We supply survey and construction firms with instruments, for sale and for hire.
Our customers want one person to do the work of two, so we ask for a robotic total station.

1. It finds and follows a prism that the operator carries. Angles are good to 5 arcseconds. It measures 5,000 m to a prism and 800 m without one.
2. Both axes are motorised, reach 85 degrees a second and turn without end. They hold their aim without power, and can be pushed round by hand at any time without harm.
3. The telescope magnifies at least 25 times, has at least 40 mm of aperture and focuses from 1.5 m.
4. It fits the 5/8 inch, 11 thread tripod screw. It lifts out of its levelling base to swap with our prism carriers: three 12.7 mm holes on a 72 mm circle, tilt axis 196 mm above the seat.
5. The operator can set it over a ground mark 0.6 to 2 m below.
6. It runs for 4 hours on our 7.2 V, 5,240 mAh pack (38 x 69.5 x 40 mm), at 9.4 W on average. A 12 V and serial lead can stay plugged in while it turns.
7. It is sealed to IP65 and lives in sun, rain and dust.
8. It weighs at most 8 kg with battery, and fits a case space of 260 x 220 x 520 mm.
9. It is carried by a handle that comes off by hand, or on its tripod over a shoulder, with jolts of three times its weight.
10. It links to a field controller by radio and takes a USB stick.
11. We need 2,000 a year. This is a premium product: performance comes before price.
12. The maker is an instrument works with machining, assembly and calibration. It buys in sheet work, forgings, extrusions, castings of every kind, sintered parts, plastics, rubber, printed parts, optics, electronics and coatings.

# The design

**What the brief fixes**

The tilt axis lies 196 mm above the seat. A telescope of the required power sweeps a circle of about 90 mm radius, so roughly 105 mm is left underneath for the vertical bearing, its drive and the view to the ground. That sets the layout.

Load cases, at 7 kg:
- Slewing: about 5.5 kg turns at a radius of gyration near 80 mm, or 0.035 kg m². Reaching 85 deg/s (1.48 rad/s) in 0.2 s takes 0.26 N m. I rate each axis at 0.4 N m.
- Carrying by the handle: 7 x 9.81 x 3 = 206 N.
- Tripod level on a shoulder: with the centre of mass about 170 mm above the levelling screws' balls, 206 x 0.17 = 35 N m. Over 90 mm that is 390 N on one screw.

**Choices that settle the layout**

| Choice | Taken | Alternative, and why it loses |
|---|---|---|
| Drive | Motor, belt and worm, 420:1 | Direct drive needs 0.4 N m, forty times what a 10 mN m motor gives, and current to hold aim. Spur gears need three stages of 7.5:1, each with play, and a brake. |
| Vertical bearing | Two preloaded angular contact bearings | A plain spindle needs clearance: 5 µm over 29 mm is 36 arcseconds. |
| Fork | One casting, both seats bored in line | Bolted uprights can shift: 0.01 mm over 82 mm is 25 arcseconds. |
| Power across the axes | Slip rings | A wound cable limits the turns. |

The fork is 70 mm wide inside and the telescope 64 mm. The deck lies 98 mm under the axis, so the telescope passes right through. One upright holds the tilt drive, the other the code disc. The battery sits in the cover outside the latter.

**A worm that holds, and a clutch that gives**

Both axes use the same drive. A 16 tooth pulley drives a 48 tooth one on the worm, which turns a 140 tooth wheel. At 85 deg/s the motor runs at 14.17 x 420 = 5,950 rpm; it is rated for 7,800. The lead angle is 2.9 degrees, so the worm holds without power.

Play would spoil the aim, so the worm swings on a pivot and a spring presses it into mesh. The spring's 2.4 N acts 91 mm from the pivot and the mesh lies 25 mm from it: 8.7 N. At 0.4 N m the tooth flanks push back with 5.2 N, and the 4 mm offset from the pivot adds 2.3 N, so the mesh stays closed. Above about 0.46 N m the worm can lift, by a third of its depth in mesh at most; a guide screw stops it there.

This costs friction. In the other direction the offset presses the worm in, and the flanks carry (8.7 + 2.3) / sin 20° = 32 N; at a friction of 0.15 and a radius of 4 mm that is 19 mN m on the worm. The load adds 0.4 / 140 = 2.9 mN m. Divided by three, the motor needs 7.4 mN m plus bearing losses, against 10.

For pushing by hand, the wheel is clamped, not keyed. Disc springs press it with 165 N on a lining of 14.9 mm mean radius: 165 x 0.3 x 0.0149 = 0.74 N m. The PTFE washer on the other side brings the slip torque to about 0.85.

**Keeping two axes square**

The spindle stands still and is hollow. A ground sleeve turns on it and carries the cast floor pan, whose ribs lead the fork's four screws to the hub. I estimate 4.5 arcseconds of tilt per N m, still to be tested. A 3.5 N press on the trigger key, 90 mm above the bearings, would then tilt it by 1.4.

Graded shims between pan and fork come in steps of 0.005 mm. Over 106 mm a step is 10 arcseconds, so up to 5 remain for calibration. Each code disc has two opposed read heads, which cancel its eccentricity.

**One aperture for eye, camera and ranging**

The objective group and focus lens give 360 mm; over a 12 mm eyepiece that is 30 times. The lens faces are 45.6 mm across. The focus lens travels 11 mm and covers infinity to 1.3 m. A splitter prism sends light to the tracking camera and the ranging receiver. A small prism on the shutter wheel diverts the ranging beam into a reference fibre, which cancels drift.

The plummet looks from the fork through a periscope prism and down the hollow spindle. It turns with the body, so half a turn shows any error in it.

**Exchange, levelling and carrying**

Three 12.6 mm posts sit in the tribrach's 12.7 mm holes, and a ring of cams draws them down by their cones. Each levelling screw runs in a slit bronze bush that a set screw closes until the play is gone.

The handle hooks under two studs. Each takes 103 N: 13 MPa in its 3.2 mm neck.

**Pieces, materials and processes**

| Pieces | Material | Process, and what it asks |
|---|---|---|
| Fork, pan, base, tribrach plate, optical frame, covers | Aluminium A380 | Die-cast, which 2,000 a year pays for; draft, even walls, 0.5 mm of stock on machined seats |
| Spindle, sleeve | 42CrMo4 | Turned, bearing seats ground |
| Worm; wheel | 42CrMo4; phosphor bronze | Turned and hardened; hobbed |
| Drive plates, lock ring | Stainless 304 | Laser-cut; the plates are bent |
| Stubs, bearing cartridges, base feet | Stainless 303 | Turned |
| Optical mounts | Brass, aluminium 6061 | Turned, seat and thread in one chucking where they must agree |
| Telescope lids, bezel, handle cap, battery door | ASA, for sunlight | Moulded |
| Gaskets | Foam | Die-cut, 1.5 mm squeezed to 1 |

Motors, bearings, belts, discs, read heads, slip rings, lenses, lasers, screen and radio are bought.

**Water, leads and radio**

Lip seals close the tilt axis. The vertical axis has a greased labyrinth with gaps of 0.4 and 0.5 mm, so nothing rubs. The 12 V and serial socket sits on the fixed base, and its lines rise through the spindle to a slip ring. A second slip ring feeds the telescope. The covers are metal, so the radio's aerial stands outside. Cover leads hang in loops, to be plugged in with the cover off.

**Order of assembly and service**

1. Tribrach; then the base with spindle and code disc.
2. Pan with sleeve and bearings, lowered over the spindle and preloaded; then the azimuth drive.
3. Telescope, finished and aligned on the bench, then put into the fork. The stubs enter from outside.
4. Tilt drive and boards; then the fork onto pan and shims.
5. Covers, display and handle.

Six screws hold each side cover. The servo board lies behind the one; the main board lies behind the other, where the plummet's eyepiece and focus ring come off first.

**Check against the brief**

| Target | Verdict |
|---|---|
| 5 arcseconds | To be tested, after calibration |
| 5,000 m and 800 m; following a prism | To be tested |
| 85 deg/s | Motor speed met; torque at full speed not shown: 7.4 mN m there is 4.6 W, from a 4 W motor. Running friction must prove lower, or the motor be stronger |
| Endless turning | Met: slip rings on both axes; the 90 mm sweep clears the deck at 98 mm |
| Holding without power | Met: 2.9 degree lead, against a friction angle of 8.5 degrees at 0.15 |
| Pushing by hand | Slips at about 0.85 N m; tooth stress with the worm lifted is still to be worked out |
| 25 times, 40 mm, 1.5 m | Met: 30, 45 mm, 1.3 m |
| Tripod and carrier interfaces | Met: 5/8-11 thread; 12.6 mm posts on a 72 mm circle; axis at 196 mm |
| Ground mark from 0.6 to 2 m | Met: focuses from 0.5 m to infinity |
| 4 hours | Not shown: 37.7 Wh / 9.4 W = 4.0 h on a new pack only, and the draw is still to be measured |
| 12 V and serial lead | Met, through the slip ring, with a right-angle plug: its lead hangs within 80 mm of the axis, the display passes at 88 |
| IP65 | To be tested, above all the labyrinth; if it leaks, a lip seal must replace it |
| Sun | Heat inside to be worked out |
| 8 kg | Met: 7.0 kg |
| Case space | Met: 230 x 197 x 475 mm, with the levelling screws fully up |
| Handle off by hand | Met: two locks pressed with 24 N each |
| Handle at 206 N | Met at the studs: 13 MPa, and 303 yields at about 240; whole handle to be tested |
| Shouldered | Open: 390 N on a screw overcomes the 45 N on its ball; to be tested once the spring plate is recalculated |
| Radio and USB | Fitted; radio range to be tested |
| Price | Not costed |

Weak spots, of which the first three stay open:
- The battery has no reserve for cold or age. The draw must fall, or the buyer allow a larger pack; we have no answer yet.
- The clutch slips only just above the drive's 0.8 N m peak. If the measured slip is lower, that peak must come down.
- The spring plate holds each levelling ball down with 45 N. On a shoulder a ball can lift from its seat, so the instrument must be levelled again. The plate needs more preload or a stop above each ball.
- The aluminium fork is heavier than a magnesium one would be.

design.py (build123d, millimetres) builds the pieces and their assembly, and ends with product, the parts list, where each made piece names the folder of its shop programs. Its other words: bodies: what moves as one, the first standing still; joins: how the copies of a body hold; joints: a tree, each at 0 in the pose drawn; stops: copies that meet at the end of a range; couples: gears, screws, belts and cables; springs: their two ends; cables: drawn only; order: each copy with the way it comes from, and how far; show: about six seconds of the product at work; yearly: how many are made in a year; spec: the ratings, loads, sizes and flows of such a product; drives: what moves each axis; tools: tool points with their payload. Part 1 of 5:

FILE: design.py
"""Robotic total station: tribrach, fixed base, a body that turns on it, and a telescope that tilts in the body's fork."""

import math
from collections import namedtuple
from functools import cache

from build123d import *


# A set of like holes that start on a plane and run against its normal. kind: drill, flat, sink, tap, ream, bore, or face (a spot face).
Holes = namedtuple("Holes", "plane spots kind d depth through pitch lead", defaults=(False, None, 0))
# A turned piece along z from start. Each step is (diameter, end), or (diameter, end diameter, end) for a cone.
Turned = namedtuple("Turned", "start outside inside edge", defaults=((), 0.3))


def above(z):
    return Plane.XY.offset(z)


def below(z):
    """A face that looks down; its y is the piece's -y."""
    return Plane(origin=(0, 0, z), x_dir=(1, 0, 0), z_dir=(0, 0, -1))


def polar(radius, angle):
    return radius * math.cos(math.radians(angle)), radius * math.sin(math.radians(angle))


def circle_of(radius, count, first=0):
    return [polar(radius, first + k * 360 / count) for k in range(count)]


def corners(x, y):
    return [(x, y), (-x, y), (-x, -y), (x, -y)]


def pairs(*spots):
    return [(side * x, y) for x, y in spots for side in (1, -1)]


def flipped(spots):
    """The same spots on a face that looks down."""
    return [(x, -y) for x, y in spots]


def tan(angle):
    return math.tan(math.radians(angle))


def radial(radius, z, angle, centre=(0, 0)):
    """A face that looks outward from an upright axis."""
    outward = Vector(polar(1, angle))
    return Plane(Vector(*centre, z) + outward * radius, (0, 0, 1), outward)


CENTRE = [(0, 0)]
NEAR = Plane.XZ  # the battery side; its x and y are the product's x and z
FAR = Plane(origin=(0, 0, 0), x_dir=(-1, 0, 0), z_dir=(0, 1, 0))  # the dial side
EYE_END = Plane.YZ  # its x and y are the product's y and z
LENS_END = Plane(origin=(0, 0, 0), x_dir=(0, -1, 0), z_dir=(-1, 0, 0))

# General
AXIS_Z = 236
CAST_WALL = 3.5
SHELL = 2.5  # wall of the large mouldings
THIN = 2  # wall of the small ones
GASKET, GASKET_FREE = 1, 1.5  # squeezed, and as cut
STOCK = 0.5  # left on cast faces that are machined
DRAFT = 1
CORE_DRAFT = 2
SHUT_OFF = 3  # lean of the faces on which a die's halves shut
SEAL_LEAD = 18  # angle of the cones that lead O-rings into their bores, ISO 3601-2
PITCH = {2: 0.4, 2.5: 0.45, 3: 0.5, 4: 0.7, 5: 0.8, 6: 1}
CLEAR = {2: 2.4, 2.5: 2.9, 3: 3.4, 4: 4.5}
PILOT = {2.2: 1.75, 2.9: 2.3}  # holes in plastic for screws that form their own thread
CAP_HEAD = {2: (3.8, 1.5), 2.5: (4.5, 2), 3: (5.5, 2.5), 4: (7, 3)}  # ISO 4762: head, key
PAN_HEAD = {2: (4, 1.6), 2.2: (4.2, 1.8), 2.5: (5, 2.1), 2.9: (5.5, 2.4)}  # ISO 7045 and ISO 7049: head, height
SHOULDER_D, SHOULDER_L, SHOULDER_THREAD = 4, 2.5, 4.5  # pivot screw, M3
WAVE = 0.5  # wave washer as fitted
SEAL_WASHER, COUNTERBORE = (5, 2.7, 0.5), 5.3  # under each M2.5 head that lies in the weather
BOARD = 1.6
LENS_PITCH = 0.75  # fine thread of the optical mounts
SLOT, SMALL_SLOT = (1.5, 1), (1, 1.2)  # for a driver or a ring spanner: width, depth
SPOT_FACE = 11  # over a small boss

# Worm drive, the same on both axes: z along the axis from the plate's underside, x along the worm
MODULE, WHEEL_TEETH, WORM_PD, PRESSURE, BACKLASH = 0.4, 140, 8, 20, 0.01
LEAD = math.pi * MODULE
HELIX = math.degrees(math.atan(MODULE / WORM_PD))
WORM_Y, WORM_Z = (MODULE * WHEEL_TEETH + WORM_PD) / 2, 15
BELT_PITCH, BELT_TEETH, BELT_WIDTH, MOTOR_TEETH, PULLEY_TEETH = 1.5, 132, 3, 16, 48
BELT_CENTRES = 74.6
MOTOR_Y, MOTOR_D, MOTOR_L, MOTOR_FACE, MOTOR_SCREW = WORM_Y - BELT_CENTRES, 22, 32, -17, 8.5
MOTOR_HOLES, MOTOR_SLIDE = [(MOTOR_Y, 7.2), (MOTOR_Y + MOTOR_SCREW, 2.3), (MOTOR_Y - MOTOR_SCREW, 2.3)], 0.5
PULLEY_X, PULLEY_FLANGE, PULLEY_FACE, PULLEY_HUB = -21.5, 0.7, 3.8, 3.8
PLATE, PLATE_HOLE = 2, 38
FLANGE_HALF, FLANGE_TOP = 12.5, 25
PIVOT, GUIDE, FLOAT = (25, WORM_Y), (4, -59), 0.6  # the drive swings FLOAT degrees about the pivot, which lifts the worm by a third of its depth in mesh
GUIDE_GAP = (SHOULDER_L - PLATE) / 2  # the guide screw only limits that swing; the plate passes clear of its head and its boss
PIVOT_PIN, PIVOT_PILOT, PIVOT_SPACER = 25, 2, 5.5  # length of the shoulder, depth of its seat in the boss, diameter of the spacers
SPRING_POSTS = [(-9, GUIDE[1]), (21, GUIDE[1])]  # on the plate, on the housing
SPRING_Z, SPRING_D, SPRING_WIRE, SPRING_COILS, SPRING_FREE, POST_D = 8, 4.5, 0.5, 32, 24, 3  # its lengths are inside the hooks
# The hooks bear on the posts' far faces: 9 of stretch at 0.27 N/mm is 2.4 N, which is 8.7 N in the mesh; the rated torque parts it with 7.5
SPRING_HOOKS = (SPRING_POSTS[0][0] - POST_D / 2, SPRING_POSTS[1][0] + POST_D / 2)
BLOCK_X, BLOCK_Y, BLOCK_TOP, BLOCK_FOOT = (-21, 31.5), (25.5, 38.5, 45.5), 21.5, 6
BLOCK_ROUNDS = (BLOCK_X[1] - PIVOT[0], 13)  # of its corners at the pivot
WORM_BEARING = (4, 9, 4)  # 684, for the worm and for the pivot
WORM_SPAN, WORM_THREAD = 14.5, 6  # half lengths: between the bearings, of the thread
BLOCK_SCREWS = pairs((13, 42))
WHEEL_W, CLUTCH_D, LINING, NUT_H = 5, 40, 1, 3
# Two nested disc springs, 1.1 high when free, press the clutch with 165 N on the flat of their curve: 0.2 of wear costs 8 % of it.
DISC_SPRING, DISC_SPRING_SIZE = 0.6, (29.7, 17.4, 0.4)
SHAFT_D, SHAFT_FLATS, SHAFT_BORE = 16, 14, 10.5
WHEEL_Z = WORM_Z - WHEEL_W / 2
CLUTCH_Z = WHEEL_Z - LINING - PLATE  # the shaft's shoulder
CLUTCH_TOP = WHEEL_Z + WHEEL_W + LINING + PLATE
SHAFT_END = CLUTCH_TOP + 6
BRUSH_POSTS, BRUSH_Z = [(31, 12), (31, -12)], 32
BLOCK_END = Plane(origin=(BLOCK_X[0], WORM_Y, WORM_Z), x_dir=LENS_END.x_dir, z_dir=LENS_END.z_dir)
BLOCK_HOLES = [
    Holes(BLOCK_END, CENTRE, "flat", 7, WORM_SPAN + WORM_BEARING[2] + 0.8 - BLOCK_X[0]),
    Holes(BLOCK_END, CENTRE, "bore", WORM_BEARING[1], WORM_SPAN + WORM_BEARING[2] - BLOCK_X[0]),
    Holes(BLOCK_END, CENTRE, "tap", 10, 2.5, pitch=0.5),
    Holes(above(BLOCK_FOOT), BLOCK_SCREWS, "drill", CLEAR[2], BLOCK_FOOT - PLATE, True),
    Holes(below(PLATE), flipped([PIVOT]), "ream", WORM_BEARING[1] + 0.02, BLOCK_TOP - PLATE, True, lead=0.3),
]
PLATE_HOLES = [
    Holes(above(PLATE), SPRING_POSTS[:1], "ream", 3, PLATE, True),
    Holes(above(PLATE), BLOCK_SCREWS, "tap", 2, PLATE, True),
]


def drive_holes(plane):
    """What a casting is given for the drive's pivot pin, guide screw and spring post, and for the brush's posts."""
    return [
        Holes(plane, [PIVOT], "face", SPOT_FACE, 2), Holes(plane, [PIVOT], "flat", SHOULDER_D, PIVOT_PILOT), Holes(plane.offset(-PIVOT_PILOT), [PIVOT], "tap", 3, 4.9),
        Holes(plane.offset(-GUIDE_GAP), [GUIDE], "face", SPOT_FACE, 2), Holes(plane.offset(-GUIDE_GAP), [GUIDE], "tap", 3, 5.3),
        Holes(plane.offset(PLATE), [SPRING_POSTS[1]], "ream", 3, 4.5, lead=0.3), Holes(plane.offset(PLATE), BRUSH_POSTS, "tap", 2.5, 6.8),
    ]


WORM_TIP, WORM_ROOT = WORM_PD + 2 * MODULE, WORM_PD - 2.5 * MODULE
WORM_JOURNAL, WORM_END = WORM_BEARING[0] + 0.006, WORM_BEARING[0] - 0.02  # m5 in the bearings, a slip fit in the pulley
WORM_SHAFT = Turned(-WORM_SPAN - WORM_BEARING[2], [(WORM_JOURNAL, -WORM_SPAN), (5.4, -WORM_THREAD), (WORM_TIP, WORM_THREAD), (5.4, WORM_SPAN), (WORM_JOURNAL, WORM_SPAN + WORM_BEARING[2]), (WORM_END, 30.5)], edge=0.2)
WORM_FLAT = (26.5, 1.5)  # from where along the worm, and how far from its axis
WORM_RING = Turned(0, [(10, -WORM_SPAN - WORM_BEARING[2] - BLOCK_X[0])], [(7, -WORM_SPAN - WORM_BEARING[2] - BLOCK_X[0])], 0.1)
WORM_RING_SLOT = (1.5, 0.8)
SPRING_POST = Turned(-3.5, [(3.03, 0), (5, 2), (POST_D, SPRING_Z - PLATE + 2.5), (4.5, SPRING_Z - PLATE + 4)], edge=0.2)
WHEEL_BLANK = Turned(0, [(MODULE * (WHEEL_TEETH + 2), WHEEL_W)], [(SHAFT_D, WHEEL_W)], 0.2)

# Body casting. Across it, sizes are distances from the middle plane.
FORK, RIM = 35, 60
BOTTOM, POD_TOP, DECK, SHOULDER = 64, 130, 138, 312
POD_X, POD_SLOPE = 85, 20
UPRIGHT, UPRIGHT_TOP, WAIST = 43, 27.5, 170  # half depths, and where the upright starts to narrow
BULGE = 48  # radius round the elevation code disc
FORK_ROUND, SHOULDER_BREAK = 4, 0.3  # the second breaks the milled edge that a hand meets under the handle
POCKET_FLOOR = FORK + CAST_WALL + 0.5
SIDE_WINDOW, SILL, LINTEL = 29, 78, 124
POD_MID = (POD_TOP + BOTTOM) / 2
FRONT_POD, REAR_POD = (Plane(origin=(side * (POD_X - (POD_MID - BOTTOM) * tan(POD_SLOPE)), 0, POD_MID), x_dir=(0, side, 0), z_dir=(side, 0, tan(POD_SLOPE))) for side in (1, -1))
POD_WINDOW = (26, 13)  # half sizes
POD_SCREWS, POD_SEAL = corners(39, 22.5), (48, 32.5, 4.5)  # the gasket runs outside the screws: half sizes and width
CARTRIDGE_SEAT, CARTRIDGE_D, CARTRIDGE_FLANGE = 41, 46, 60
CARTRIDGE_SCREWS = circle_of(26.5, 3, 90)
COVER_BOSS = 66
COVER_SCREWS = pairs((35, 84), (35, 161), (23.5, 285))
FAR_COVER_SCREWS = COVER_SCREWS[:4] + pairs((18, 297))
MAIN_SEAT, MAIN_SCREWS = 70, pairs((25, 177), (10, 297))
SERVO_SEAT, SERVO_SCREWS = 64, pairs((34, 104), (34, 145))
TILT_Z, TILT_SEAT = 160, CARTRIDGE_SEAT + 3
TILT_SCREWS = pairs((18, TILT_Z))
TILT_PADS = [*TILT_SCREWS, (0, TILT_Z - 6.5)]
HEAD_R, HEAD_SCREW = 36, 9  # read heads: radius, and half the distance of their screws
PAN_SCREWS, PAN_DOWELS = corners(76.5, 53), [(78, 30), (-78, -30)]
PAN_SHIM = (8, 4.1, 0.5)  # between the machined faces of pan and body, picked to 0.005 so that the two axes stand square
STUD_Y, CONTACT_Y, CONTACT_D = 54, 43.5, 7  # handle fixings
HANDLE_KEY, KEY_PIN, KEY_PROUD = (0, CONTACT_Y), (3, 8), 2.8  # a handle that is turned round stands on this pin and doesn't lock
BUMPERS, BUMPER, BUMPER_SEAT = corners(21, 50), (5, 2.5), 1.5  # rubber that presses the locked handle up against its studs
PLUMMET = (57, 113)
PLUMMET_BOSS, PLUMMET_THREAD, PLUMMET_PRISM = 66, 10, 10
PRISM_PADS, PRISM_SEAT = [(10, 0), (40, 0)], PLUMMET[1] + PLUMMET_PRISM / 2
EL_DRIVE = Plane(origin=(0, 49, AXIS_Z), x_dir=FAR.x_dir, z_dir=FAR.z_dir)


def about_axis(spots):
    return [(x, AXIS_Z + y) for x, y in spots]


HEAD_SCREWS = corners(HEAD_SCREW, HEAD_R)
BODY_HOLES = [
    *[Holes(side.offset(CARTRIDGE_SEAT), about_axis(CENTRE), "face", CARTRIDGE_FLANGE + 1, high) for side, high in ((NEAR, 2), (FAR, 10))],
    *[Holes(side.offset(CARTRIDGE_SEAT), about_axis(CENTRE), "bore", CARTRIDGE_D, 7, True, lead=0.5) for side in (NEAR, FAR)],
    *[Holes(side.offset(CARTRIDGE_SEAT), about_axis(CARTRIDGE_SCREWS), "tap", 2.5, 6.5, True) for side in (NEAR, FAR)],
    Holes(NEAR.offset(CARTRIDGE_SEAT), about_axis(HEAD_SCREWS), "tap", 2, 6.5, True),
    Holes(NEAR.offset(COVER_BOSS), COVER_SCREWS, "tap", 2.5, 6.8),
    Holes(NEAR.offset(MAIN_SEAT), MAIN_SCREWS, "tap", 2.5, 5.5),
    Holes(NEAR.offset(PLUMMET_BOSS), [PLUMMET], "tap", PLUMMET_THREAD, 11, True, LENS_PITCH),
    Holes(FAR.offset(COVER_BOSS), FAR_COVER_SCREWS, "tap", 2.5, 6.8),
    Holes(FAR.offset(SERVO_SEAT), SERVO_SCREWS, "tap", 2.5, 5.2),
    Holes(FAR.offset(TILT_SEAT), TILT_PADS, "face", SPOT_FACE, 2),
    Holes(FAR.offset(TILT_SEAT), TILT_SCREWS, "tap", 2.5, 5),
    *drive_holes(EL_DRIVE),
    Holes(below(PRISM_SEAT), PRISM_PADS, "face", 24, 2),
    Holes(below(BOTTOM + PAN_SHIM[2]), PAN_SCREWS, "face", PAN_SHIM[0] + 0.4, 2),
    Holes(below(BOTTOM + PAN_SHIM[2]), PAN_SCREWS, "tap", 4, 9.2),
    Holes(below(BOTTOM), flipped(PAN_DOWELS), "ream", 3.02, 5, lead=0.3),
    Holes(above(SHOULDER), [(0, STUD_Y), (0, -STUD_Y)], "tap", 4, 7.5, True),
    Holes(above(SHOULDER), [(0, -CONTACT_Y)], "drill", CONTACT_D, 7.5, True),
    Holes(above(SHOULDER), [HANDLE_KEY], "ream", KEY_PIN[0] - 0.02, 7.5, True, lead=0.3),
    Holes(above(SHOULDER), BUMPERS, "flat", BUMPER[0] + 0.5, BUMPER_SEAT),
]
POD_HOLES = [Holes(pod, POD_SCREWS, "tap", 2.5, CAST_WALL + 0.1, True) for pod in (FRONT_POD, REAR_POD)]

# Tribrach, drawn with its first levelling screw along x
TRIBRACH_TURN, LEVEL_R, LEVEL_RANGE, LEVEL_PITCH = -67, 60, (-3, 7), 0.75
LEVELS = circle_of(LEVEL_R, 3)
FOOT_H, FOOT_SIDE, FOOT_CORNER, SPRING_PLATE = 10, 49, 79, 1.5
# The tripod nut draws the spring plate's middle 0.3 down onto the foot plate, for 45 N on each ball; plate and nut stand as before that last turn
SPRING_PLATE_Z = FOOT_H + 0.3
SPRING_PLATE_TOP = SPRING_PLATE_Z + SPRING_PLATE
TRIPOD_THREAD = (15.875, 25.4 / 11)  # 5/8-11 UNC, the surveying tripod's screw
TRIPOD_NUT_D, TRIPOD_NUT_FLATS = 24, 32
BALL_D, BALL_TIP, NECK_D, BALL_SEAT = 8, 3, 5, 9  # each ball sits in a drill's cone, with room to lean 6 degrees
BALL_SEAT_DEPTH = FOOT_H - BALL_TIP - BALL_D / 2 * (1 - 1 / math.sin(math.radians(59))) - BALL_SEAT / 2 / tan(59)
KNOB_D, KNOB_Z = 38, (14, 24)
TRIBRACH_Z, SEAT, TRIBRACH_R, DISH_R, LOBE_R = (KNOB_Z[1] - LEVEL_RANGE[0], 46), 40, 52, 47, 11.5
LEVEL_NUT, BUSH_D, BUSH_FLANGE, BUSH_SLIT = 35, 12, (14.5, 1), 1.5  # the bronze nut of a levelling screw: its top and its sizes
ADJUSTER_Z = 31.5  # a screw in each lobe closes the bush's slit until the thread has no play
BUSH_PIN, BUSH_PIN_DEPTH = (3, 6), 1.5  # opposite the slit, a pin keeps the bush from turning, and carries the pull when the tripod is shouldered
WELL_D = 13  # over the bush, at its floor
LEVEL_TOP = LEVEL_NUT + LEVEL_RANGE[1]
BUBBLE, BUBBLE_D = polar(63, -25), 15
BUBBLE_FLOOR, BUBBLE_WEB, BUBBLE_RING = SEAT - 2, 3, (11, 1.5)  # three screws from below set the level against an O-ring
BUBBLE_SCREWS = circle_of(4, 3)
RING_SQUEEZE = 0.8  # of an O-ring's cord, where it is a spring
FEET_R, FOOT_D, FOOT_HOLE = 36, 12.6, 12.7  # the three-post seat of a surveying tribrach
FEET = circle_of(FEET_R, 3)
LOCK_RING_Z, LOCK_LEVER, LOCK_SWING, LOCK_SCREW_R, LOCK_REACH = 32, 47, 25, 22.5, 66
FOOT_WAIST, FOOT_CONE = 8, (LOCK_RING_Z - 0.7, LOCK_RING_Z + 0.6)  # the cone that a cam draws down
CAM_OFFSET, CAM_SPAN, LOCK_OVERRUN = 5, (-28, 9), 4  # a cam rises 8 degrees and locks itself; the overrun takes up the ring's tolerance
LOCK_SCREWS = circle_of(LOCK_SCREW_R, 3, LOCK_LEVER + LOCK_SWING)
SECURING_Y, SECURING_END, SECURING_L = 5.5, LOCK_REACH - 4, 12  # the screw in the lock's knob that reaches into the plate: over the lever, its outer end, its length
SECURING_NOTCH = (6, 2.4, 6.2)  # in the plate's wall; it takes that screw's tip wherever the cams come tight: half width, depth and height
SECURING_THREAD = Holes(above(SECURING_END), [(0, SECURING_Y)], "tap", 3, SECURING_END - TRIBRACH_R - 2, True)
LEVEL_BUSH = Turned(TRIBRACH_Z[0], [(BUSH_FLANGE[0], TRIBRACH_Z[0] + BUSH_FLANGE[1]), (BUSH_D - 0.02, LEVEL_NUT)], [(8, LEVEL_NUT)], 0.2)
ADJUSTER_HOLES = [Holes(radial(LOBE_R, ADJUSTER_Z, 120 * k, spot), CENTRE, "tap", 3, LOBE_R - BUSH_D / 2 + 0.3, True) for k, spot in enumerate(LEVELS)]
BUSH_PIN_HOLES = [Holes(radial(LOBE_R, ADJUSTER_Z, 120 * k + 90, spot), CENTRE, "ream", BUSH_PIN[0] - 0.02, LOBE_R - BUSH_D / 2 + 0.3, True) for k, spot in enumerate(LEVELS)]
BUSH_PIN_SEAT = Holes(radial(BUSH_D / 2, ADJUSTER_Z, 90), CENTRE, "flat", BUSH_PIN[0] + 0.1, BUSH_PIN_DEPTH)
LEVEL_SCREW = Turned(BALL_TIP, [(BALL_D, SPRING_PLATE_Z), (NECK_D, KNOB_Z[0] - 0.5), (9, KNOB_Z[1]), (6.8, KNOB_Z[1] + 1.2), (8, LEVEL_TOP)])
LEVEL_SCREW_HOLE = Holes(above(LEVEL_TOP), CENTRE, "tap", 5, 7.3)
KNOB_BORE = Holes(above(KNOB_Z[1]), CENTRE, "drill", 8.9, KNOB_Z[1] - KNOB_Z[0], True)  # for the knurl
TRIPOD_NUT = Turned(1, [(TRIPOD_NUT_D, FOOT_H - 0.5), (TRIPOD_NUT_D - 1.4, SPRING_PLATE_TOP), (38, SPRING_PLATE_TOP + 1.5), (38, 27, FOOT_H + 5)], [(TRIPOD_THREAD[0], FOOT_H + 5)])
FOOT_PLATE_HOLES = [
    Holes(above(FOOT_H), CENTRE, "tap", TRIPOD_NUT_D, FOOT_H, True, 1),
    Holes(above(FOOT_H), LEVELS, "drill", BALL_SEAT, BALL_SEAT_DEPTH),
]
TRIBRACH_HOLES = [
    Holes(above(SEAT), CENTRE, "face", 2 * DISH_R - 2, 2),
    Holes(above(SEAT), FEET, "ream", FOOT_HOLE, SEAT - LOCK_RING_Z - PLATE, True, lead=0.5),
    Holes(above(SEAT), LOCK_SCREWS, "tap", 3, SEAT - LOCK_RING_Z - PLATE, True),
    Holes(above(LEVEL_NUT), LEVELS, "ream", BUSH_D, LEVEL_NUT - TRIBRACH_Z[0], True),
    Holes(above(BUBBLE_FLOOR), [(BUBBLE[0] + x, BUBBLE[1] + y) for x, y in BUBBLE_SCREWS], "drill", CLEAR[2], BUBBLE_WEB, True),
]

# Fixed base, turned like the tribrach, and the floor pan that runs on it
BASE_R, BASE_TOP, BASE_FLOOR, BASE_WALL = 51, 64.6, 44, 3
LABYRINTH = (0.5, 0.4)  # the pan's skirt hangs over the base's rim with a greased gap beside it and over it, and nothing rubs
WINDOW = (12, 1.5)  # closes the spindle under the plummet
CODE_DISC, AZ_DISC_Z, HEAD_H = (82, 56, 2), 50, 12
# The vertical axis runs in two angular contact bearings 71804, back to back; a nut on the spindle preloads them with 150 N
SPINDLE_BEARING, SPINDLE_FLANGE, SPINDLE_BEARING_Z, SPINDLE_NUT = (20, 32, 7), 50, (51, 73), (26, 4)
SLEEVE_Z, SLEEVE_TOP, SLEEVE_D, SLEEVE_FLANGE = 61, SPINDLE_BEARING_Z[1] + SPINDLE_BEARING[2], 36, 57
PAN_Z, DOME_Z, DOME_R, PAN_WALL = BOTTOM - GASKET - 3, BASE_TOP + LABYRINTH[1], BASE_R + LABYRINTH[0], 3
AZ_DRIVE = Plane(origin=(0, 0, 76), x_dir=(0, 1, 0), z_dir=(0, 0, 1))
AZ_SHOULDER = AZ_DRIVE.origin.Z + CLUTCH_Z
SPINDLE_SCREWS, SLEEVE_SCREWS, PILOT_D = circle_of(16, 4, 45), circle_of(24.5, 4, 45), 20
# The base socket takes a right-angle M8 plug, whose lead hangs down within 80 of the axis; the display sweeps past at 88
SOCKET_END = Plane(origin=(-BASE_R + 1, 0, 54), x_dir=LENS_END.x_dir, z_dir=LENS_END.z_dir)
FUSE_X, FUSE = -35, (2, 5, 4.5)  # on the base's floor, next to the socket: half sizes and height
BASE_FOOT = Turned(SEAT - 12, [(10, FOOT_D, SEAT - 10), (FOOT_D, FOOT_CONE[0]), (FOOT_D, FOOT_WAIST, FOOT_CONE[1]), (FOOT_WAIST, LOCK_RING_Z + PLATE + 0.6), (FOOT_D, SEAT), (3.9, SEAT + 1.5), (5, SEAT + 8)])
BASE_HOLES = [
    Holes(below(SEAT), CENTRE, "face", 2 * DISH_R + 2, 2),
    Holes(below(SEAT), flipped(FEET), "tap", 5, 8.5, True),
    Holes(below(SEAT), SPINDLE_SCREWS, "drill", CLEAR[4], 5, True),
    Holes(below(SEAT), SPINDLE_SCREWS, "sink", 9.1, 0),
    Holes(above(BASE_FLOOR), CENTRE, "face", 48, 2),
    Holes(above(AZ_DISC_Z), CENTRE, "face", CODE_DISC[1] + 10, 2),
    Holes(above(BASE_FLOOR), CENTRE, "bore", PILOT_D, BASE_FLOOR - SEAT, True, lead=0.4),
]
SOCKET_HOLES = [Holes(SOCKET_END, CENTRE, "face", 10.5, 2), Holes(SOCKET_END, CENTRE, "tap", 8, 4, True, 0.5)]
SPINDLE_HOLES = [
    Holes(below(BASE_FLOOR), SPINDLE_SCREWS, "tap", 4, SPINDLE_FLANGE - BASE_FLOOR, True),
    Holes(Plane((-22, 0, 47), LENS_END.x_dir, LENS_END.z_dir), CENTRE, "drill", 3, 19, True),  # for the socket's lead
]
SLEEVE_SEAT = SPINDLE_BEARING[1] - 0.01
SLEEVE = Turned(SPINDLE_BEARING_Z[0], [(SLEEVE_D, SLEEVE_Z), (SLEEVE_FLANGE, DOME_Z), (SLEEVE_D - 0.02, SLEEVE_TOP)],
                [(SLEEVE_SEAT, SPINDLE_BEARING_Z[0] + SPINDLE_BEARING[2]), (29, SPINDLE_BEARING_Z[1]), (SLEEVE_SEAT, SLEEVE_TOP)])
SLEEVE_HOLES = [Holes(above(DOME_Z), SLEEVE_SCREWS, "drill", CLEAR[3], DOME_Z - SLEEVE_Z, True)]
HUB_TOP, HEAD_HOLE, GROMMET_D = AZ_DRIVE.origin.Z - 1, HEAD_R + 9.5, 7
# Ribs carry the fork's screws to the hub: two deep girders beside the drive with a leg toward each screw, two ties between them, and spokes under the drive.
# The pan rocks by 4.5 arcseconds per N m either way, so a press on the trigger key or a gust tilts the elevation axis by 1.5 at most
PAN_RIB, RIB_DRAFT, GIRDER, GIRDER_TOP, TIE_TOP, LEG_END, LEG_TOP = 3.4, 1.5, (-GUIDE[1], 38), 94, HUB_TOP - 1.5, (70.3, 47.9), 78
SPOKES = [*corners(GIRDER[1], GIRDER[1]), *corners(GIRDER[1] * BRUSH_POSTS[0][1] / BRUSH_POSTS[0][0], GIRDER[1]), (0, GIRDER[1]), (0, -GIRDER[1])]  # their outer ends, on the girders
TIE_SPOKES = pairs((GIRDER[0], -24))  # the read heads' leads run on the other side
PAN_HOLES = [
    Holes(below(DOME_Z), CENTRE, "face", 2 * DOME_R, DOME_Z - PAN_Z),
    Holes(below(DOME_Z), CENTRE, "bore", SLEEVE_D, HUB_TOP - DOME_Z, True, lead=0.6),
    Holes(below(DOME_Z), SLEEVE_SCREWS, "tap", 3, HUB_TOP - DOME_Z, True),
    Holes(below(DOME_Z), corners(HEAD_R, HEAD_SCREW), "tap", 2, PAN_WALL, True),
    Holes(below(DOME_Z), pairs((HEAD_HOLE, 0)), "drill", GROMMET_D, PAN_WALL, True),
    Holes(below(PAN_Z), PAN_SCREWS, "drill", CLEAR[4], BOTTOM + STOCK - PAN_Z, True),
    Holes(below(PAN_Z), PAN_SCREWS, "sink", 9.1, 0),
    Holes(below(PAN_Z), flipped(PAN_DOWELS), "ream", 2.98, BOTTOM - PAN_Z, True),
    Holes(above(BOTTOM), PAN_SCREWS, "face", SPOT_FACE, 2),
    *drive_holes(AZ_DRIVE),
]

# Side covers: x and y as on NEAR and FAR, z outward from the middle plane
COVER_RIM, WING, FACE, FACE_TOP = RIM + GASKET, 77, 100, 88
FACE_FOOT, FACE_WAIST, COVER_TOP = 70, 190, SHOULDER - 0.2
FLANK_DRAFT, COVER_ROUND = 3, 6
CRESCENT = [(BULGE, COVER_RIM), (BULGE - 1.5, 74), (BULGE - 13, 91)]  # radius and z of the swelling over the code disc
COVER_SCREW_SEAT = 84.5
CAP_D = 57
GATE_RELIEF = 6  # a hole in the cap's seat, so that the cap doesn't stand on the stub of its gate
AERIAL_BOSS, AERIAL_Y, AERIAL_Z, AERIAL_R = (-26, 0), 301, 96, 8.5
AERIAL_X, AERIAL_TOP, AERIAL_D, AERIAL_LEAN, AERIAL_SWING = -40, 468, 11, 3, (-160, 0)
BATTERY = (38, 69.5, 40)
BAY_Y, BAY_FLOOR = 121.5, FACE - BATTERY[2]
# A spring in a well of the bay's floor has 6 of stroke and 1.7 N. When the door opens it slides the pack 4 to 9 out, where friction stops it, far short of tipping at 20
EJECTOR, EJECTOR_D, EJECTOR_WIRE, EJECTOR_COILS, EJECTOR_FREE, EJECTOR_WELL = (0, BAY_Y - 13.5), 11.5, 0.7, 6, 14, 8
EJECTOR_GRIP = 0.2  # the spring's last coil is pushed over a spigot so much thicker than its inside, and stays when the pack is drawn
CONTACTS_Y, CONTACT_PINS = BAY_Y + 24, (-4, 0, 4)  # plus, thermistor, minus
DOOR_HALF, DOOR_Y, DOOR_Z = 28, (82.3, 164.5), (FACE + 0.3, FACE + 4.8)
HINGE_Y, HINGE_Z, HINGE_R, HINGE_LUG, HINGE_PIN = DOOR_Y[1] - 3, DOOR_Z[0] + 3, 3, 19, (2, 50)
DOOR_SWING, DOOR_WALL, DOOR_PAD = 170, 3, 3  # the pad, a soft closed-cell sponge, is squeezed to 1.8 on the bay's rim and the pack's ends
DOOR_PAD_SIDE = 3  # its long sides are narrow, so that they don't bow the door between hinge and latch
LATCH_Y, LATCH_HALF, LATCH_HUB = 78.1, 9.5, 6.5
LATCH_RING = (4, 1)  # O-ring under the pivot's head, for seal and friction
LATCH_SEAT = FACE - SHELL + SHOULDER_L - LATCH_RING[1] * RING_SQUEEZE
VENT, VENT_BOX, VENT_Z = (-32, 146), (-46, -29.5, 139, 153), (96, 104)
VENT_HOLE, MEMBRANE = 2, (5.5, 0.3)
DIALS, DIAL_D, DIAL_H, TRIGGER = [(0, 184), (0, 126)], 34, 20, (0, 155)
DIAL_BORE = Holes(below(5), CENTRE, "drill", 5.9, 10.8)  # the shaft's knurl bites into it
USB_Y, USB_HALF, USB_FLOOR = 89, (19, 9), FACE - 5
USB_ANCHOR, ANCHOR_D = (28, USB_Y), 3  # of the door's strap
RADIO_Y, MODULE_SCREW, MODULE_SEAT = 268, 15, 88
MODULE_HOLES = Holes(below(MODULE_SEAT), flipped(pairs((MODULE_SCREW, RADIO_Y))), "tap", 2, 3.8)
RADIO_WINDOW, FLAT_AERIAL, FLAT_AERIAL_Y = 46, (15, 5, 0.3), 9  # under the far cap and beside its gate, for the telematics module
AERIAL_END = Plane(origin=(AERIAL_BOSS[0], AERIAL_Y, AERIAL_Z), x_dir=(0, 1, 0), z_dir=(-1, 0, 0))
AERIAL_HOLE = Holes(AERIAL_END, CENTRE, "tap", 6, SHELL + 1, True, 0.5)
HINGE_LINE = Plane(origin=(0, HINGE_Y, HINGE_Z), x_dir=(0, 1, 0), z_dir=(1, 0, 0))
HINGE_ENDS = [Plane(HINGE_LINE.origin, HINGE_LINE.x_dir, (side, 0, 0)) for side in (1, -1)]
LUG_HOLES = [Holes(end.offset(HINGE_LUG + 2), CENTRE, "drill", HINGE_PIN[0] + 0.1, 4, True) for end in HINGE_ENDS]
KNUCKLE_HOLES = [Holes(end.offset(DOOR_HALF), CENTRE, "drill", HINGE_PIN[0], DOOR_HALF - HINGE_LUG, True) for end in HINGE_ENDS]
LATCH_THREAD = Holes(below(LATCH_SEAT), CENTRE, "tap", 3, 5.3)

DISPLAY_HALF, DISPLAY_DROP, DISPLAY_SPLIT, DISPLAY_FACE, DISPLAY_ROUND = (88, 44), 6, 7, 17, 7
DISPLAY_SCREWS = corners(82.5, 38.5)
TRAY_HOLES = Holes(above(DISPLAY_SPLIT + 4), DISPLAY_SCREWS, "tap", 2, 4.8)
SCREEN, SCREEN_HALF, LCD = (-35, 1), (36.5, 27.5), (77, 64, 4.5)
KEY_X, KEY_Y, KEY = (26, 40, 54, 68), (31, 22.5, 14, 5.5, -3, -11.5, -20, -28.5), (9.4, 5.8)
KEYS = [(x, y) for y in KEY_Y[:5] for x in KEY_X] + [(x, KEY_Y[5]) for x in KEY_X[2:]] + [(KEY_X[3], KEY_Y[6])] + [(x, KEY_Y[7]) for x in KEY_X[2:]]
CURSOR, CURSOR_D = (33, -24), 20
SCREEN_BEVEL, SENSOR_DIP = (4, 1.4), (-10, 4.6, 0.6)  # width and depth of the slope round the screen; place, width and depth of the dip over the cursor key
CURSOR_KEYS = [(CURSOR[0] + x, CURSOR[1] + y) for x, y in circle_of(6, 4)]
KEY_MAT, KEY_TOP, SWITCH_H = (18, 76, -36, 36), DISPLAY_FACE + 1.3, 2.3
MAT_FOOT = DISPLAY_SPLIT + 2  # the board squeezes the mat's rim by a tenth
BEZEL_SEAT, BEZEL_WASHER = DISPLAY_FACE - THIN - 0.3, (5, 2.2, 0.3)
DISPLAY_BOARD, DISPLAY_BOARD_Z = (78, 39.5), 8
DISPLAY_BOARD_SCREWS = [(x, y) for x in (-66, -28, 11) for y in (36, -35.5)]
DISPLAY_PROPS = [(61, 18), (61, -16), (33, 10), (33, -8)]  # behind the keys
REAR_HALF, REAR_DEPTH, REAR_SEAT = (WING - 1, 35.5), 10, GASKET + THIN - SEAL_WASHER[2]
REAR_COUNTERBORE = 5.8  # for an M2.5 pan head, DIN 974

HANDLE_H, HANDLE_FOOT, HANDLE_TOP = 81, (26.5, 88), (19, 64)  # half depth and half width, at the foot and at the top
HANDLE_BOW, HANDLE_CORNER, HANDLE_ROUND, HANDLE_BAND = 3.5, 14, 6, 8
GRIP_HALF, GRIP_TOP, GRIP_ROUND, HANDLE_GAP = 37, 56, 3, 0.3
FLOOR_END = (77, 1.5)  # of a half: from where its floor is thinner, and how thick it is there at the joint
BUTTON = (16.5, 6.5, 24)  # half width, from and to in z
LOCK_Y, LOCK_Z, LOCK_TRAVEL, TONGUE, TONGUE_TIP = (72, 83.7), (3.05, 24.6), 5, 2.5, STUD_Y - 4.2
# A lock's spring gives 17 N locked and 24 N pressed; the tongue's friction is 4 N at rest and 15 N while the instrument is carried, so a lock always goes home
LOCK_SPRING_Y, LOCK_SPRING_Z, LOCK_SPRING_D, LOCK_SPRING_WIRE, LOCK_SPRING_COILS, LOCK_SPRING_FREE = (50, 73), 15.5, 8, 0.9, 11, 34.5
HANDLE_SCREWS, CAP_SCREWS = pairs((68, 34)), [(0, 22), (0, -22)]
# Holes on the joint of the two halves, for the studs, the contacts, the key and the cap's screws: places, diameter, and z of the outer face
JOINT_HOLES = [([(0, STUD_Y), (0, -STUD_Y)], 7.6, HANDLE_GAP), ([(0, -CONTACT_Y)], CONTACT_D, HANDLE_GAP), ([HANDLE_KEY], KEY_PIN[0] + 0.4, HANDLE_GAP), (CAP_SCREWS, CLEAR[3], GRIP_TOP)]
HANDLE_THREADS = Holes(EYE_END, HANDLE_SCREWS, "tap", 2.5, 7.8)
DETECTOR_Y, DETECTOR_Z, DETECTOR_X = (-62, -42), (25, 65), 30
STUD = Turned(-7, [(4, -1.2), (3.2, 0), (7.4, 2.8), (4, LOCK_Z[0] + TONGUE + 0.05), (7, 7), (7, 5, 8.5)], edge=0.2)

# Elevation bearings, as distances from the middle plane
STUB_SEAT, STUB_FLANGE, STUB_FLANGE_D, STUB_SCREWS = 31, 37.7, 38, circle_of(15, 4, 45)
AXLE_BEARING, AXLE_BEARING_Y, PRELOAD = (20, 32, 7), 39.5, 0.6  # 6804; the outer rings slide until the spring has preloaded them, then retaining compound sets
AXLE_BEARING_END = AXLE_BEARING_Y + AXLE_BEARING[2]
SEAL, SEAL_BITE = (STUB_FLANGE_D, 42, 2.5), 0.25
EL_SHOULDER, HUB_SEAT, EL_DISC_Y = EL_DRIVE.origin.Y + CLUTCH_Z, 50, CARTRIDGE_SEAT + HEAD_H + 1
HUB_END = EL_DISC_Y + CODE_DISC[2] + 3
STUB_ROOT = [(SHAFT_D - 0.02, STUB_SEAT), (STUB_FLANGE_D, STUB_FLANGE), (23, AXLE_BEARING_Y), (AXLE_BEARING[0] + 0.01, AXLE_BEARING_END)]
ENCODER_STUB = Turned(STUB_SEAT - 4, [*STUB_ROOT, (19.6, HUB_SEAT), (SHAFT_D - 0.02, HUB_END - 2), (SHAFT_D - 1.4, HUB_END - 0.5), (SHAFT_D, HUB_END + 5)], [(SHAFT_BORE, HUB_END + 5)])
STUB_HOLES = [Holes(above(STUB_FLANGE), STUB_SCREWS, "drill", CLEAR[3], STUB_FLANGE - STUB_SEAT, True), Holes(above(STUB_FLANGE), STUB_SCREWS, "flat", 6, 3.2)]
CARTRIDGE_TOP = CARTRIDGE_SEAT + 3
CARTRIDGE = Turned(FORK, [(CARTRIDGE_D - 0.02, CARTRIDGE_SEAT), (CARTRIDGE_FLANGE, CARTRIDGE_TOP), (38, AXLE_BEARING_END + 2)],
                   [(SEAL[1], FORK + SEAL[2]), (40, STUB_FLANGE + 0.8), (AXLE_BEARING[1] + 0.02, AXLE_BEARING_END + PRELOAD), (27, AXLE_BEARING_END + 2)])
CARTRIDGE_HOLES = [Holes(above(CARTRIDGE_TOP), CARTRIDGE_SCREWS, "drill", CLEAR[2.5], 3, True)]
DISC_HUB = Turned(HUB_SEAT, [(24, EL_DISC_Y), (CODE_DISC[1] - 0.1, EL_DISC_Y + CODE_DISC[2]), (CODE_DISC[1] + 8, HUB_END)], [(SHAFT_D, HUB_END)])

PLUMMET_RING, PLUMMET_RING_Y = (10, 1.5), WING - SHELL / 2
PLUMMET_COLLAR = (17, 1.5)  # inside the cover, with the cone that leads that ring in: diameter and height
PLUMMET_D, PLUMMET_BORE, PLUMMET_FLATS, PLUMMET_EYE_THREAD = 12, 6.5, (10, 67.5, 73.5), 11
PLUMMET_SHIM = (13, 10.1, 0.5)  # under the tube's shoulder; picked from 0.2 to 0.9 in steps of 0.05, so that the tube comes tight with its slot downward
# Three screws shift the reticle's cell 0.3 each way, which is 14 on the ground at 1.5 m, and never stand proud of the tube. With the mark in view, a key reaches them
# through holes in the focus ring's neck, under a rubber sleeve that slides back; none points at the cover's spine
PLUMMET_RETICLE, PLUMMET_CELL_D, PLUMMET_CELL_Y, PLUMMET_SHIFT = (5, 1.5), 7, (87.5, 93.5), 0.3
PLUMMET_SCREW_Y, PLUMMET_SCREW_L, PLUMMET_SCREW_ANGLES, PLUMMET_NECK, PLUMMET_SLEEVE = 89.1, 2.5, (0, 105, 255), (20, 91.8), (86.3, 91.7)
PLUMMET_PIN_Y, PLUMMET_PIN_R, PLUMMET_SLOT, PLUMMET_RANGE = 84.5, 2.4, 2.5, (-1.7, 0.65)  # the pin from the ring to the objective's slide
FINE_CORD, FINE_GROOVE = 1, 1.3  # the O-rings that seal and damp the eyepieces and the focus rings
PLUMMET_SEALS = [(10.5, 80), (15, 92)]  # bore and start of the groove: in the tube, in the eyepiece
PLUMMET_TUBE = Turned(RIM - 6, [(PLUMMET_THREAD - 1.2, RIM - 3), (PLUMMET_THREAD, PLUMMET_BOSS - 1.2), (PLUMMET_THREAD - 1.2, PLUMMET_BOSS + PLUMMET_SHIM[2]), (PLUMMET_D, PLUMMET_RING_Y - 1), (PLUMMET_RING[0] + 0.1, PLUMMET_RING_Y + 1),
                                (PLUMMET_D, PLUMMET_SEALS[0][1]), (PLUMMET_SEALS[0][0], PLUMMET_SEALS[0][1] + FINE_GROOVE), (PLUMMET_D, 93.8), (PLUMMET_EYE_THREAD - 1.2, 95), (PLUMMET_EYE_THREAD, 98.5), (9, 102), (10.1, 102.6)],
                      [(PLUMMET_BORE, PLUMMET_CELL_Y[0]), (PLUMMET_CELL_D + 2 * PLUMMET_SHIFT, 102.6)], 0.15)
PLUMMET_RETICLE_HOLES = [Holes(radial(PLUMMET_D / 2, PLUMMET_SCREW_Y, a), CENTRE, "tap", 2, 2.4, True) for a in PLUMMET_SCREW_ANGLES]
PLUMMET_CELL = Turned(PLUMMET_CELL_Y[0], [(PLUMMET_CELL_D, PLUMMET_SCREW_Y - 1.05), (PLUMMET_D - 2 * (PLUMMET_SHIFT + PLUMMET_SCREW_L), PLUMMET_SCREW_Y + 1.05), (PLUMMET_CELL_D, PLUMMET_CELL_Y[1])],
                      [(4, PLUMMET_CELL_Y[1])], 0.1)  # the screws' tips run in its groove
PLUMMET_RETICLE_SEAT = Holes(above(PLUMMET_CELL_Y[1]), CENTRE, "flat", PLUMMET_RETICLE[0] + 0.1, PLUMMET_RETICLE[1])
PLUMMET_SLIDE = Turned(58, [(PLUMMET_BORE - 0.03, PLUMMET_PIN_Y + 2.1)], [(5, PLUMMET_PIN_Y + 2.1)], 0.15)
PLUMMET_SLIDE_HOLE = Holes(radial(PLUMMET_BORE / 2, PLUMMET_PIN_Y, 270), CENTRE, "drill", 2.05, 1, True)
PLUMMET_GRIP = (30, 16, 4)  # diameter, flutes and their diameter
PLUMMET_FOCUS_RING = Turned(WING + 2, [PLUMMET_NECK, (PLUMMET_GRIP[0], 97.3)], [(PLUMMET_D + 0.05, PLUMMET_SCREW_Y - 1.8), (16.6, 97.3)], 0.4)
PLUMMET_PIN_HOLE = Holes(radial(PLUMMET_NECK[0] / 2, PLUMMET_PIN_Y, 270), CENTRE, "tap", 2, 4.1, True)
PLUMMET_KEY_HOLES = [Holes(radial(PLUMMET_NECK[0] / 2, PLUMMET_SCREW_Y, a), CENTRE, "drill", 3, 1.9, True) for a in PLUMMET_SCREW_ANGLES]
PLUMMET_EYEPIECE = Turned(91, [(16.5, PLUMMET_SEALS[1][1]), (PLUMMET_SEALS[1][0], PLUMMET_SEALS[1][1] + FINE_GROOVE), (16.5, 98.8), (21, 106)],
                          [(PLUMMET_D + 0.1, 94.6), (PLUMMET_EYE_THREAD, 99.3), (PLUMMET_EYE_THREAD - LENS_PITCH, 103.4), (7.05, 106)], 0.2)
PLUMMET_STOP_HOLE = Holes(radial(10.5, 100.25, 270), CENTRE, "tap", 2, 5.5, True)  # its screw runs in the tube's last groove

# Telescope, about the crossing of the axes; the objective looks along -x
# Focal lengths: singlet 201 and doublet 203, as an objective 102; focus lens -22.8; together 360; eyepiece 12, so 30 x. The light crosses 28 of N-BK7 in the splitter
# and 40 in the erecting prism. The focus lens has infinity at -2.9 of its travel and 1.3 m at 7.3; its stops are at -3.5 and 7.5
TUBE_HALF, FRAME_TOP, TUBE_TOP = 32, 36, 74
NOSE_R, NOSE_X, TAIL_X, TAIL_TOP, TUBE_ROUND = 100, -86, 60, 49, 5
FRONT_WALL, REAR_WALL, WEB, PAD_Y = -69, 52.5, (20, 23), 25.5
OBJECTIVE_D, CELL_D, CELL_FLANGE, CELL_SEAT, CELL_FRONT, CELL_END = 50, 54, 58, -80, -83.5, -52
CELL_SHIM = 1  # under the cell's flange; picked on the collimator from 0.1 to 2, it takes up the lenses' tolerances and sets infinity
LENS_X = (-72.2, -68.5, -64.3, -56.5)  # rims of singlet, spacer and doublet
# Radii of the faces, front to back; 0 is plane. Singlet N-BK7; doublet N-BK7 and then 2 of N-SF2, cemented at -125; focus lens 2.5 of N-LAK9 and then N-SF6, cemented at -16
SINGLET_R, DOUBLET_R, FOCUS_LENS_R = (104, 0), (87, 0), (0, 22)
# The splitter is bonded into the pocket of a turned cell, whose spigot and land sit in a bore and on a face of the web, in line with the slider's bearings
SPLITTER, SPLITTER_X, SPLITTER_POCKET, SPLITTER_SPIGOT, SPLITTER_LAND = (22, 28, 28), WEB[0] - 3, 3, 20, 30  # width, height and length; its back; depth; diameters
SPLITTER_CELL = Turned(SPLITTER_X - SPLITTER_POCKET, [(40, WEB[0] - 0.6), (SPLITTER_LAND, WEB[0]), (SPLITTER_SPIGOT - 0.03, WEB[1])], [(15, WEB[1])])
POCKET_CUTTER, POCKET_RELIEF = 4, 0.65  # the cutter runs on into each corner, so that the prism's edges stand free
RING_SEAT, RING_END, RING_D, GRIP_D = TAIL_X - 0.8, 75.5, 55, 61
SLIDER_D, SLIDER_THREAD, SLIDER_X, FOCUS_PITCH, PILLARS = 32, 48, (62.7, 65.7), 1, [(0, 19.5), (0, -19.5)]
FOCUS_LENS, RETICLE, PRISM_L = (29.4, 34.2), (12, 1.5), 13
BULKHEAD, PLUNGER_X, RIB_TOP = (38, 42), 47, 26  # the slider's front bearing; between its two bearings a ball plunger presses it down with 10 N
PILLAR_D, PILLAR_SEATS = 4, (1.5, 1.2)  # hollow dowels that locate the eye plate: how deep in the frame and in the plate
# The focus ring floats between two soft O-rings on machined faces. At the limits of its four sizes it has 0.1 to 0.5 of end play, and they are squeezed by 10 to 30 %
FOCUS_SEAL, FOCUS_REBATE, FOCUS_GAP, SPIGOT_D = (50, 1.5), 1.05, 0.15, 49  # bore and cord, depth of the seat, gap at each end, the eye plate's spigot
PLATE_SPIGOT, EYE_PLATE, EYE_Y, EYE_BOSS, EYE_X, TAB_X = RING_END - 2.3, 78, -9, 81, 88.5, 85.5
EYE_BOSS_D, RETICLE_CELL_D, RETICLE_SHIFT, EYE_THREAD = 28, 20, 0.4, 17  # four screws shift the reticle's cell onto the line of sight
EYE_LENS, EYE_SEAL, EYE_STOP = (84, 86.7), (13.5, 77.1), 80.75  # the lens's flat lies 9.4 of air behind the crosshair, in focus; a turn each way is 5 dioptres

FOCUS_RANGE = (RING_SEAT - SLIDER_X[0], PLATE_SPIGOT - SLIDER_X[1])
LID_SCREWS, SHIELD_SCREWS = corners(40, 22), corners(29, 22)
LABEL = (18, 57, 65, 0.4)  # the recess in a lid's sloping back: half width, from and to in z, depth
SHIELD, SPACER, LID_SEAT = 1.5, 2.5, FRAME_TOP + 18.5
OPTIC_BOARD_Z, LASER_X, SHUTTER_X = FRAME_TOP + SHIELD + SPACER, -47, -37
# Half a turn of the shutter wheel brings a prism over the ranging laser; it sends the beam sideways into the coupler of the reference fibre, which leads to the receiver
SHUTTER_WHEEL, REFERENCE_PRISM, COUPLER_Y = (26, 14, 15), 3, (11, 14)  # diameter, and its faces above the shield; size; the coupler's inlet and back
REFERENCE_Z = SHUTTER_WHEEL[1] - REFERENCE_PRISM / 2 - FRAME_TOP
# Three screws aim each laser against an O-ring; its lens is set so that the beam seems to come from the objective's focus, and leaves parallel
LASER_RING, LASER_FLANGE, LASER_SCREWS = (8, 1.5), 1.5, circle_of(6.7, 3, 60)
LASER_Z = FRAME_TOP + SHIELD + LASER_RING[1] * RING_SQUEEZE
LASER_HOLES = Holes(above(SHIELD), [(LASER_X + x, y) for x, y in LASER_SCREWS], "tap", 2, SHIELD, True)
GUIDE_LIGHT_Z, GUIDE_LIGHT_D, GUIDE_LIGHT_X = 52, 12, (-63, -56.5)
FRAME_HOLES = [
    *[Holes(side.offset(STUB_SEAT), CENTRE, "face", STUB_FLANGE_D + 1, 2) for side in (NEAR, FAR)],
    *[Holes(side.offset(STUB_SEAT), CENTRE, "bore", SHAFT_D, 8, True, lead=0.4) for side in (NEAR, FAR)],
    *[Holes(side.offset(STUB_SEAT), STUB_SCREWS, "tap", 3, 7, True) for side in (NEAR, FAR)],
    Holes(LENS_END.offset(-CELL_SEAT), CENTRE, "face", CELL_FLANGE + 1, 8),
    Holes(LENS_END.offset(-CELL_SEAT), CENTRE, "bore", CELL_D, FRONT_WALL - CELL_SEAT + 2, True, lead=0.4),
    Holes(LENS_END.offset(-WEB[0]), CENTRE, "face", SPLITTER_LAND + 6, 2),
    Holes(EYE_END.offset(WEB[1] + 0.5), CENTRE, "bore", SPLITTER_SPIGOT, WEB[1] - WEB[0] + 1, True),
    Holes(EYE_END.offset(RING_SEAT), CENTRE, "face", GRIP_D + 1, 2),
    Holes(EYE_END.offset(RING_SEAT), CENTRE, "bore", SLIDER_D, RING_SEAT - BULKHEAD[0] + 1.5, True, lead=0.4),
    Holes(EYE_END.offset(RING_SEAT), PILLARS, "flat", PILLAR_D, PILLAR_SEATS[0]),
    Holes(EYE_END.offset(RING_SEAT - PILLAR_SEATS[0]), PILLARS, "tap", 2.5, 5),
    Holes(above(RIB_TOP), [(PLUNGER_X, 0)], "tap", 4, RIB_TOP - SLIDER_D / 2 + 1, True),
    *[Holes(end, LID_SCREWS + SHIELD_SCREWS, "tap", 2.5, 6.8) for end in (above(FRAME_TOP), below(-FRAME_TOP))],
    Holes(above(FRAME_TOP), [(FRONT_WALL - 4, 0)], "tap", 3, 10, True),
]
OBJECTIVE_CELL = Turned(CELL_FRONT, [(CELL_FLANGE, CELL_SEAT - CELL_SHIM), (CELL_D - 0.02, CELL_END)], [(52.6, 51.8, CELL_FRONT + 0.4), (51.8, 46, LENS_X[0] - 1), (46, LENS_X[0]), (OBJECTIVE_D, LENS_X[3] - 0.5), (OBJECTIVE_D + 1, CELL_END)])
LENS_SPACER = Turned(LENS_X[1], [(OBJECTIVE_D - 0.1, LENS_X[2])], [(47, LENS_X[2])], 0.2)
LENS_RING = Turned(LENS_X[3], [(OBJECTIVE_D + 1, LENS_X[3] + 4)], [(46, LENS_X[3] + 4)])
FOCUS_SLIDER = Turned(FOCUS_LENS[0] - 1.5, [(SLIDER_D - 0.03, SLIDER_X[0]), (SLIDER_THREAD, SLIDER_X[1])], [(15, FOCUS_LENS[0]), (18, FOCUS_LENS[1] + 1), (29, SLIDER_X[1])])
SLIDER_HOLES = [
    Holes(above(SLIDER_X[1]), PILLARS, "drill", PILLAR_D + 0.1, SLIDER_X[1] - SLIDER_X[0], True),
    Holes(below(FOCUS_SLIDER.start), pairs((11.7, 0)), "drill", 2.5, FOCUS_LENS[1] + 1 - FOCUS_SLIDER.start, True),  # so that it pumps no air
]
FOCUS_GLAND, FOCUS_GLAND_D = FOCUS_GAP + FOCUS_REBATE, FOCUS_SEAL[0] + 2 * FOCUS_SEAL[1] + 0.1
FOCUS_RING = Turned(RING_SEAT + FOCUS_GAP, [(RING_D, RING_END - FOCUS_GAP)],
                    [(FOCUS_GLAND_D, RING_SEAT + FOCUS_GLAND), (SLIDER_THREAD, PLATE_SPIGOT - 0.4), (SPIGOT_D + 0.2, RING_END - FOCUS_GLAND), (FOCUS_GLAND_D, RING_END - FOCUS_GAP)], 0.15)
EYE_PLATE_HOLES = [Holes(below(RING_END), PILLARS, "flat", PILLAR_D, PILLAR_SEATS[1]), Holes(below(RING_END), PILLARS, "drill", CLEAR[2.5], EYE_PLATE - RING_END, True)]
RETICLE_HOLES = [Holes(radial(EYE_BOSS_D / 2 + 0.1, EYE_PLATE + 1.2, a, (EYE_Y, 0)), CENTRE, "tap", 2, 3.9, True) for a in (45, 135, 225, 315)]
# The eyepiece's O-ring passes clear of the thread's crests and of the stop screw's hole, and a cone then leads it into its bore
EYE_BORE, EYE_BORE_END, EYE_CORE = 15.25, 79, EYE_THREAD - LENS_PITCH
RETICLE_CELL = Turned(RING_END - RETICLE[1], [(23, RING_END), (RETICLE_CELL_D, EYE_X - 2 - LENS_PITCH)],
                      [(RETICLE[0] + 0.05, RING_END), (9.5, RING_END + 0.4), (EYE_BORE, EYE_BORE_END), (EYE_BORE, EYE_CORE, EYE_BORE_END + (EYE_CORE - EYE_BORE) / 2 / tan(SEAL_LEAD)),
                       (EYE_CORE, EYE_STOP + 0.95), (EYE_THREAD, EYE_X - 2 - LENS_PITCH)], 0.15)
EYE_STOP_HOLE = Holes(radial(RETICLE_CELL_D / 2, EYE_STOP, 0), CENTRE, "tap", 2, 2.4, True)  # its screw runs in the eyepiece's wide groove
EYE_PILOT = EYE_BORE - 0.1
EYEPIECE = Turned(RING_END + 1.2, [(EYE_PILOT, EYE_SEAL[1]), (EYE_SEAL[0] + 0.1, EYE_SEAL[1] + FINE_GROOVE), (EYE_PILOT, EYE_STOP - 1 - LENS_PITCH), (EYE_SEAL[0] + 0.1, EYE_STOP + 1 + LENS_PITCH),
                                   (EYE_THREAD, EYE_X - 3.2), (EYE_THREAD - 1.2, EYE_X - 2), (20.6, EYE_X)], [(12, EYE_LENS[1]), (9, EYE_X - 1), (9, 13, EYE_X)], 0.1)
EYECUP = (26, 20.3, EYE_BOSS + 1)  # diameter, bore and start
LID_PLANE = FRAME_TOP + GASKET
NOSE_WAY = Vector(-math.sqrt(NOSE_R**2 - GUIDE_LIGHT_Z**2), 0, GUIDE_LIGHT_Z)
GUIDE_LIGHT_HOLE = Holes(Plane(Vector(NOSE_X + NOSE_R, 0, 0) + NOSE_WAY, LENS_END.x_dir, NOSE_WAY), CENTRE, "drill", GUIDE_LIGHT_D, THIN + 0.5, True)

# Boards: the middle of each, and its sockets as (x, y, poles) about that middle
MAIN_MIDDLE, SERVO_MIDDLE, SERVO_HALF, SOCKET_H = AXIS_Z, 124.5, (38, 25), 4.4
MAIN_SOCKETS = {"battery": (0, -57, 3), "servo": (-19, -48, 10), "display": (19, -48, 8), "lower head": (20, -30, 4), "upper head": (11, 36, 4), "radio": (0, 12, 4), "handle": (0, 57, 4), "usb": (-19, 14, 8)}
SERVO_SOCKETS = {"azimuth motor": (-22.5, -20, 8), "front head": (-9.5, -20, 4), "rear head": (1, -20, 4), "base": (13, -20, 6), "main": (33, 0, 10),
                 "elevation motor": (23, 20, 8), "telescope": (9, 20, 6), "tilt": (-2.5, 20, 4), "telematics": (-13, 20, 4), "dials": (-29, 2, 8)}
# On the servo board and the telescope's boards no plug fits a socket with another supply: the counts of poles differ, or the series (dials, telescope and shutter take a smaller one)
RANGING_SOCKETS = {"supply": (-7, -11, 6), "link": (-7, 11, 5), "receiver": (6.5, -11, 7), "laser": (-27, -5, 4), "shutter": (-27, 5, 4)}
TRACKING_SOCKETS = {"link": (-7, -11, 5), "camera": (12, -11, 15), "laser": (-27, -5, 4), "guide light": (-27, 5, 3)}
DISPLAY_SOCKETS = {"main": (0, DISPLAY_DROP, 8), "screen": (-47, -28, 12)}


def outline(*points):
    """A polygon; a third number rounds that corner."""
    with BuildSketch() as shape:
        Polygon(*[p[:2] for p in points], align=None)
        for x, y, radius in (p for p in points if len(p) > 2):
            fillet(shape.vertices().sort_by_distance((x, y, 0))[0], radius)
    return shape.sketch


def panel(x0, x1, y0, y1, radius=0):
    return outline(*[(x, y, radius) if radius > 0 else (x, y) for x, y in ((x0, y0), (x1, y0), (x1, y1), (x0, y1))])


def disc(d, spots=CENTRE):
    with BuildSketch() as shape:
        with Locations(*spots):
            Circle(d / 2)
    return shape.sketch


def slot(a, b, width):
    with BuildSketch() as shape:
        SlotCenterPoint((Vector(a) + Vector(b)) / 2, b, width)
    return shape.sketch


def shrunk(sketch, inset):
    with BuildSketch() as shape:
        add(sketch)
        if inset:
            offset(amount=-inset, kind=Kind.INTERSECTION)
    return shape.sketch


def pad(sketch, z0, z1, taper=0, plane=Plane.XY, mode=Mode.ADD):
    """Extrudes a sketch from z0 to z1 above a plane; with a taper it narrows toward z1."""
    foot = Plane(plane.offset(z0).origin, z_dir=plane.z_dir * math.copysign(1, z1 - z0))
    solids = []
    for face in sketch.faces():
        with BuildPart() as prism:
            extrude(plane.offset(z0) * face, amount=abs(z1 - z0), dir=foot.z_dir)
            if taper:
                draft(prism.faces().filter_by(lambda f: abs(f.normal_at().dot(foot.z_dir)) < 0.5), foot, taper)
        solids += prism.solids()
    add(solids, mode=mode)
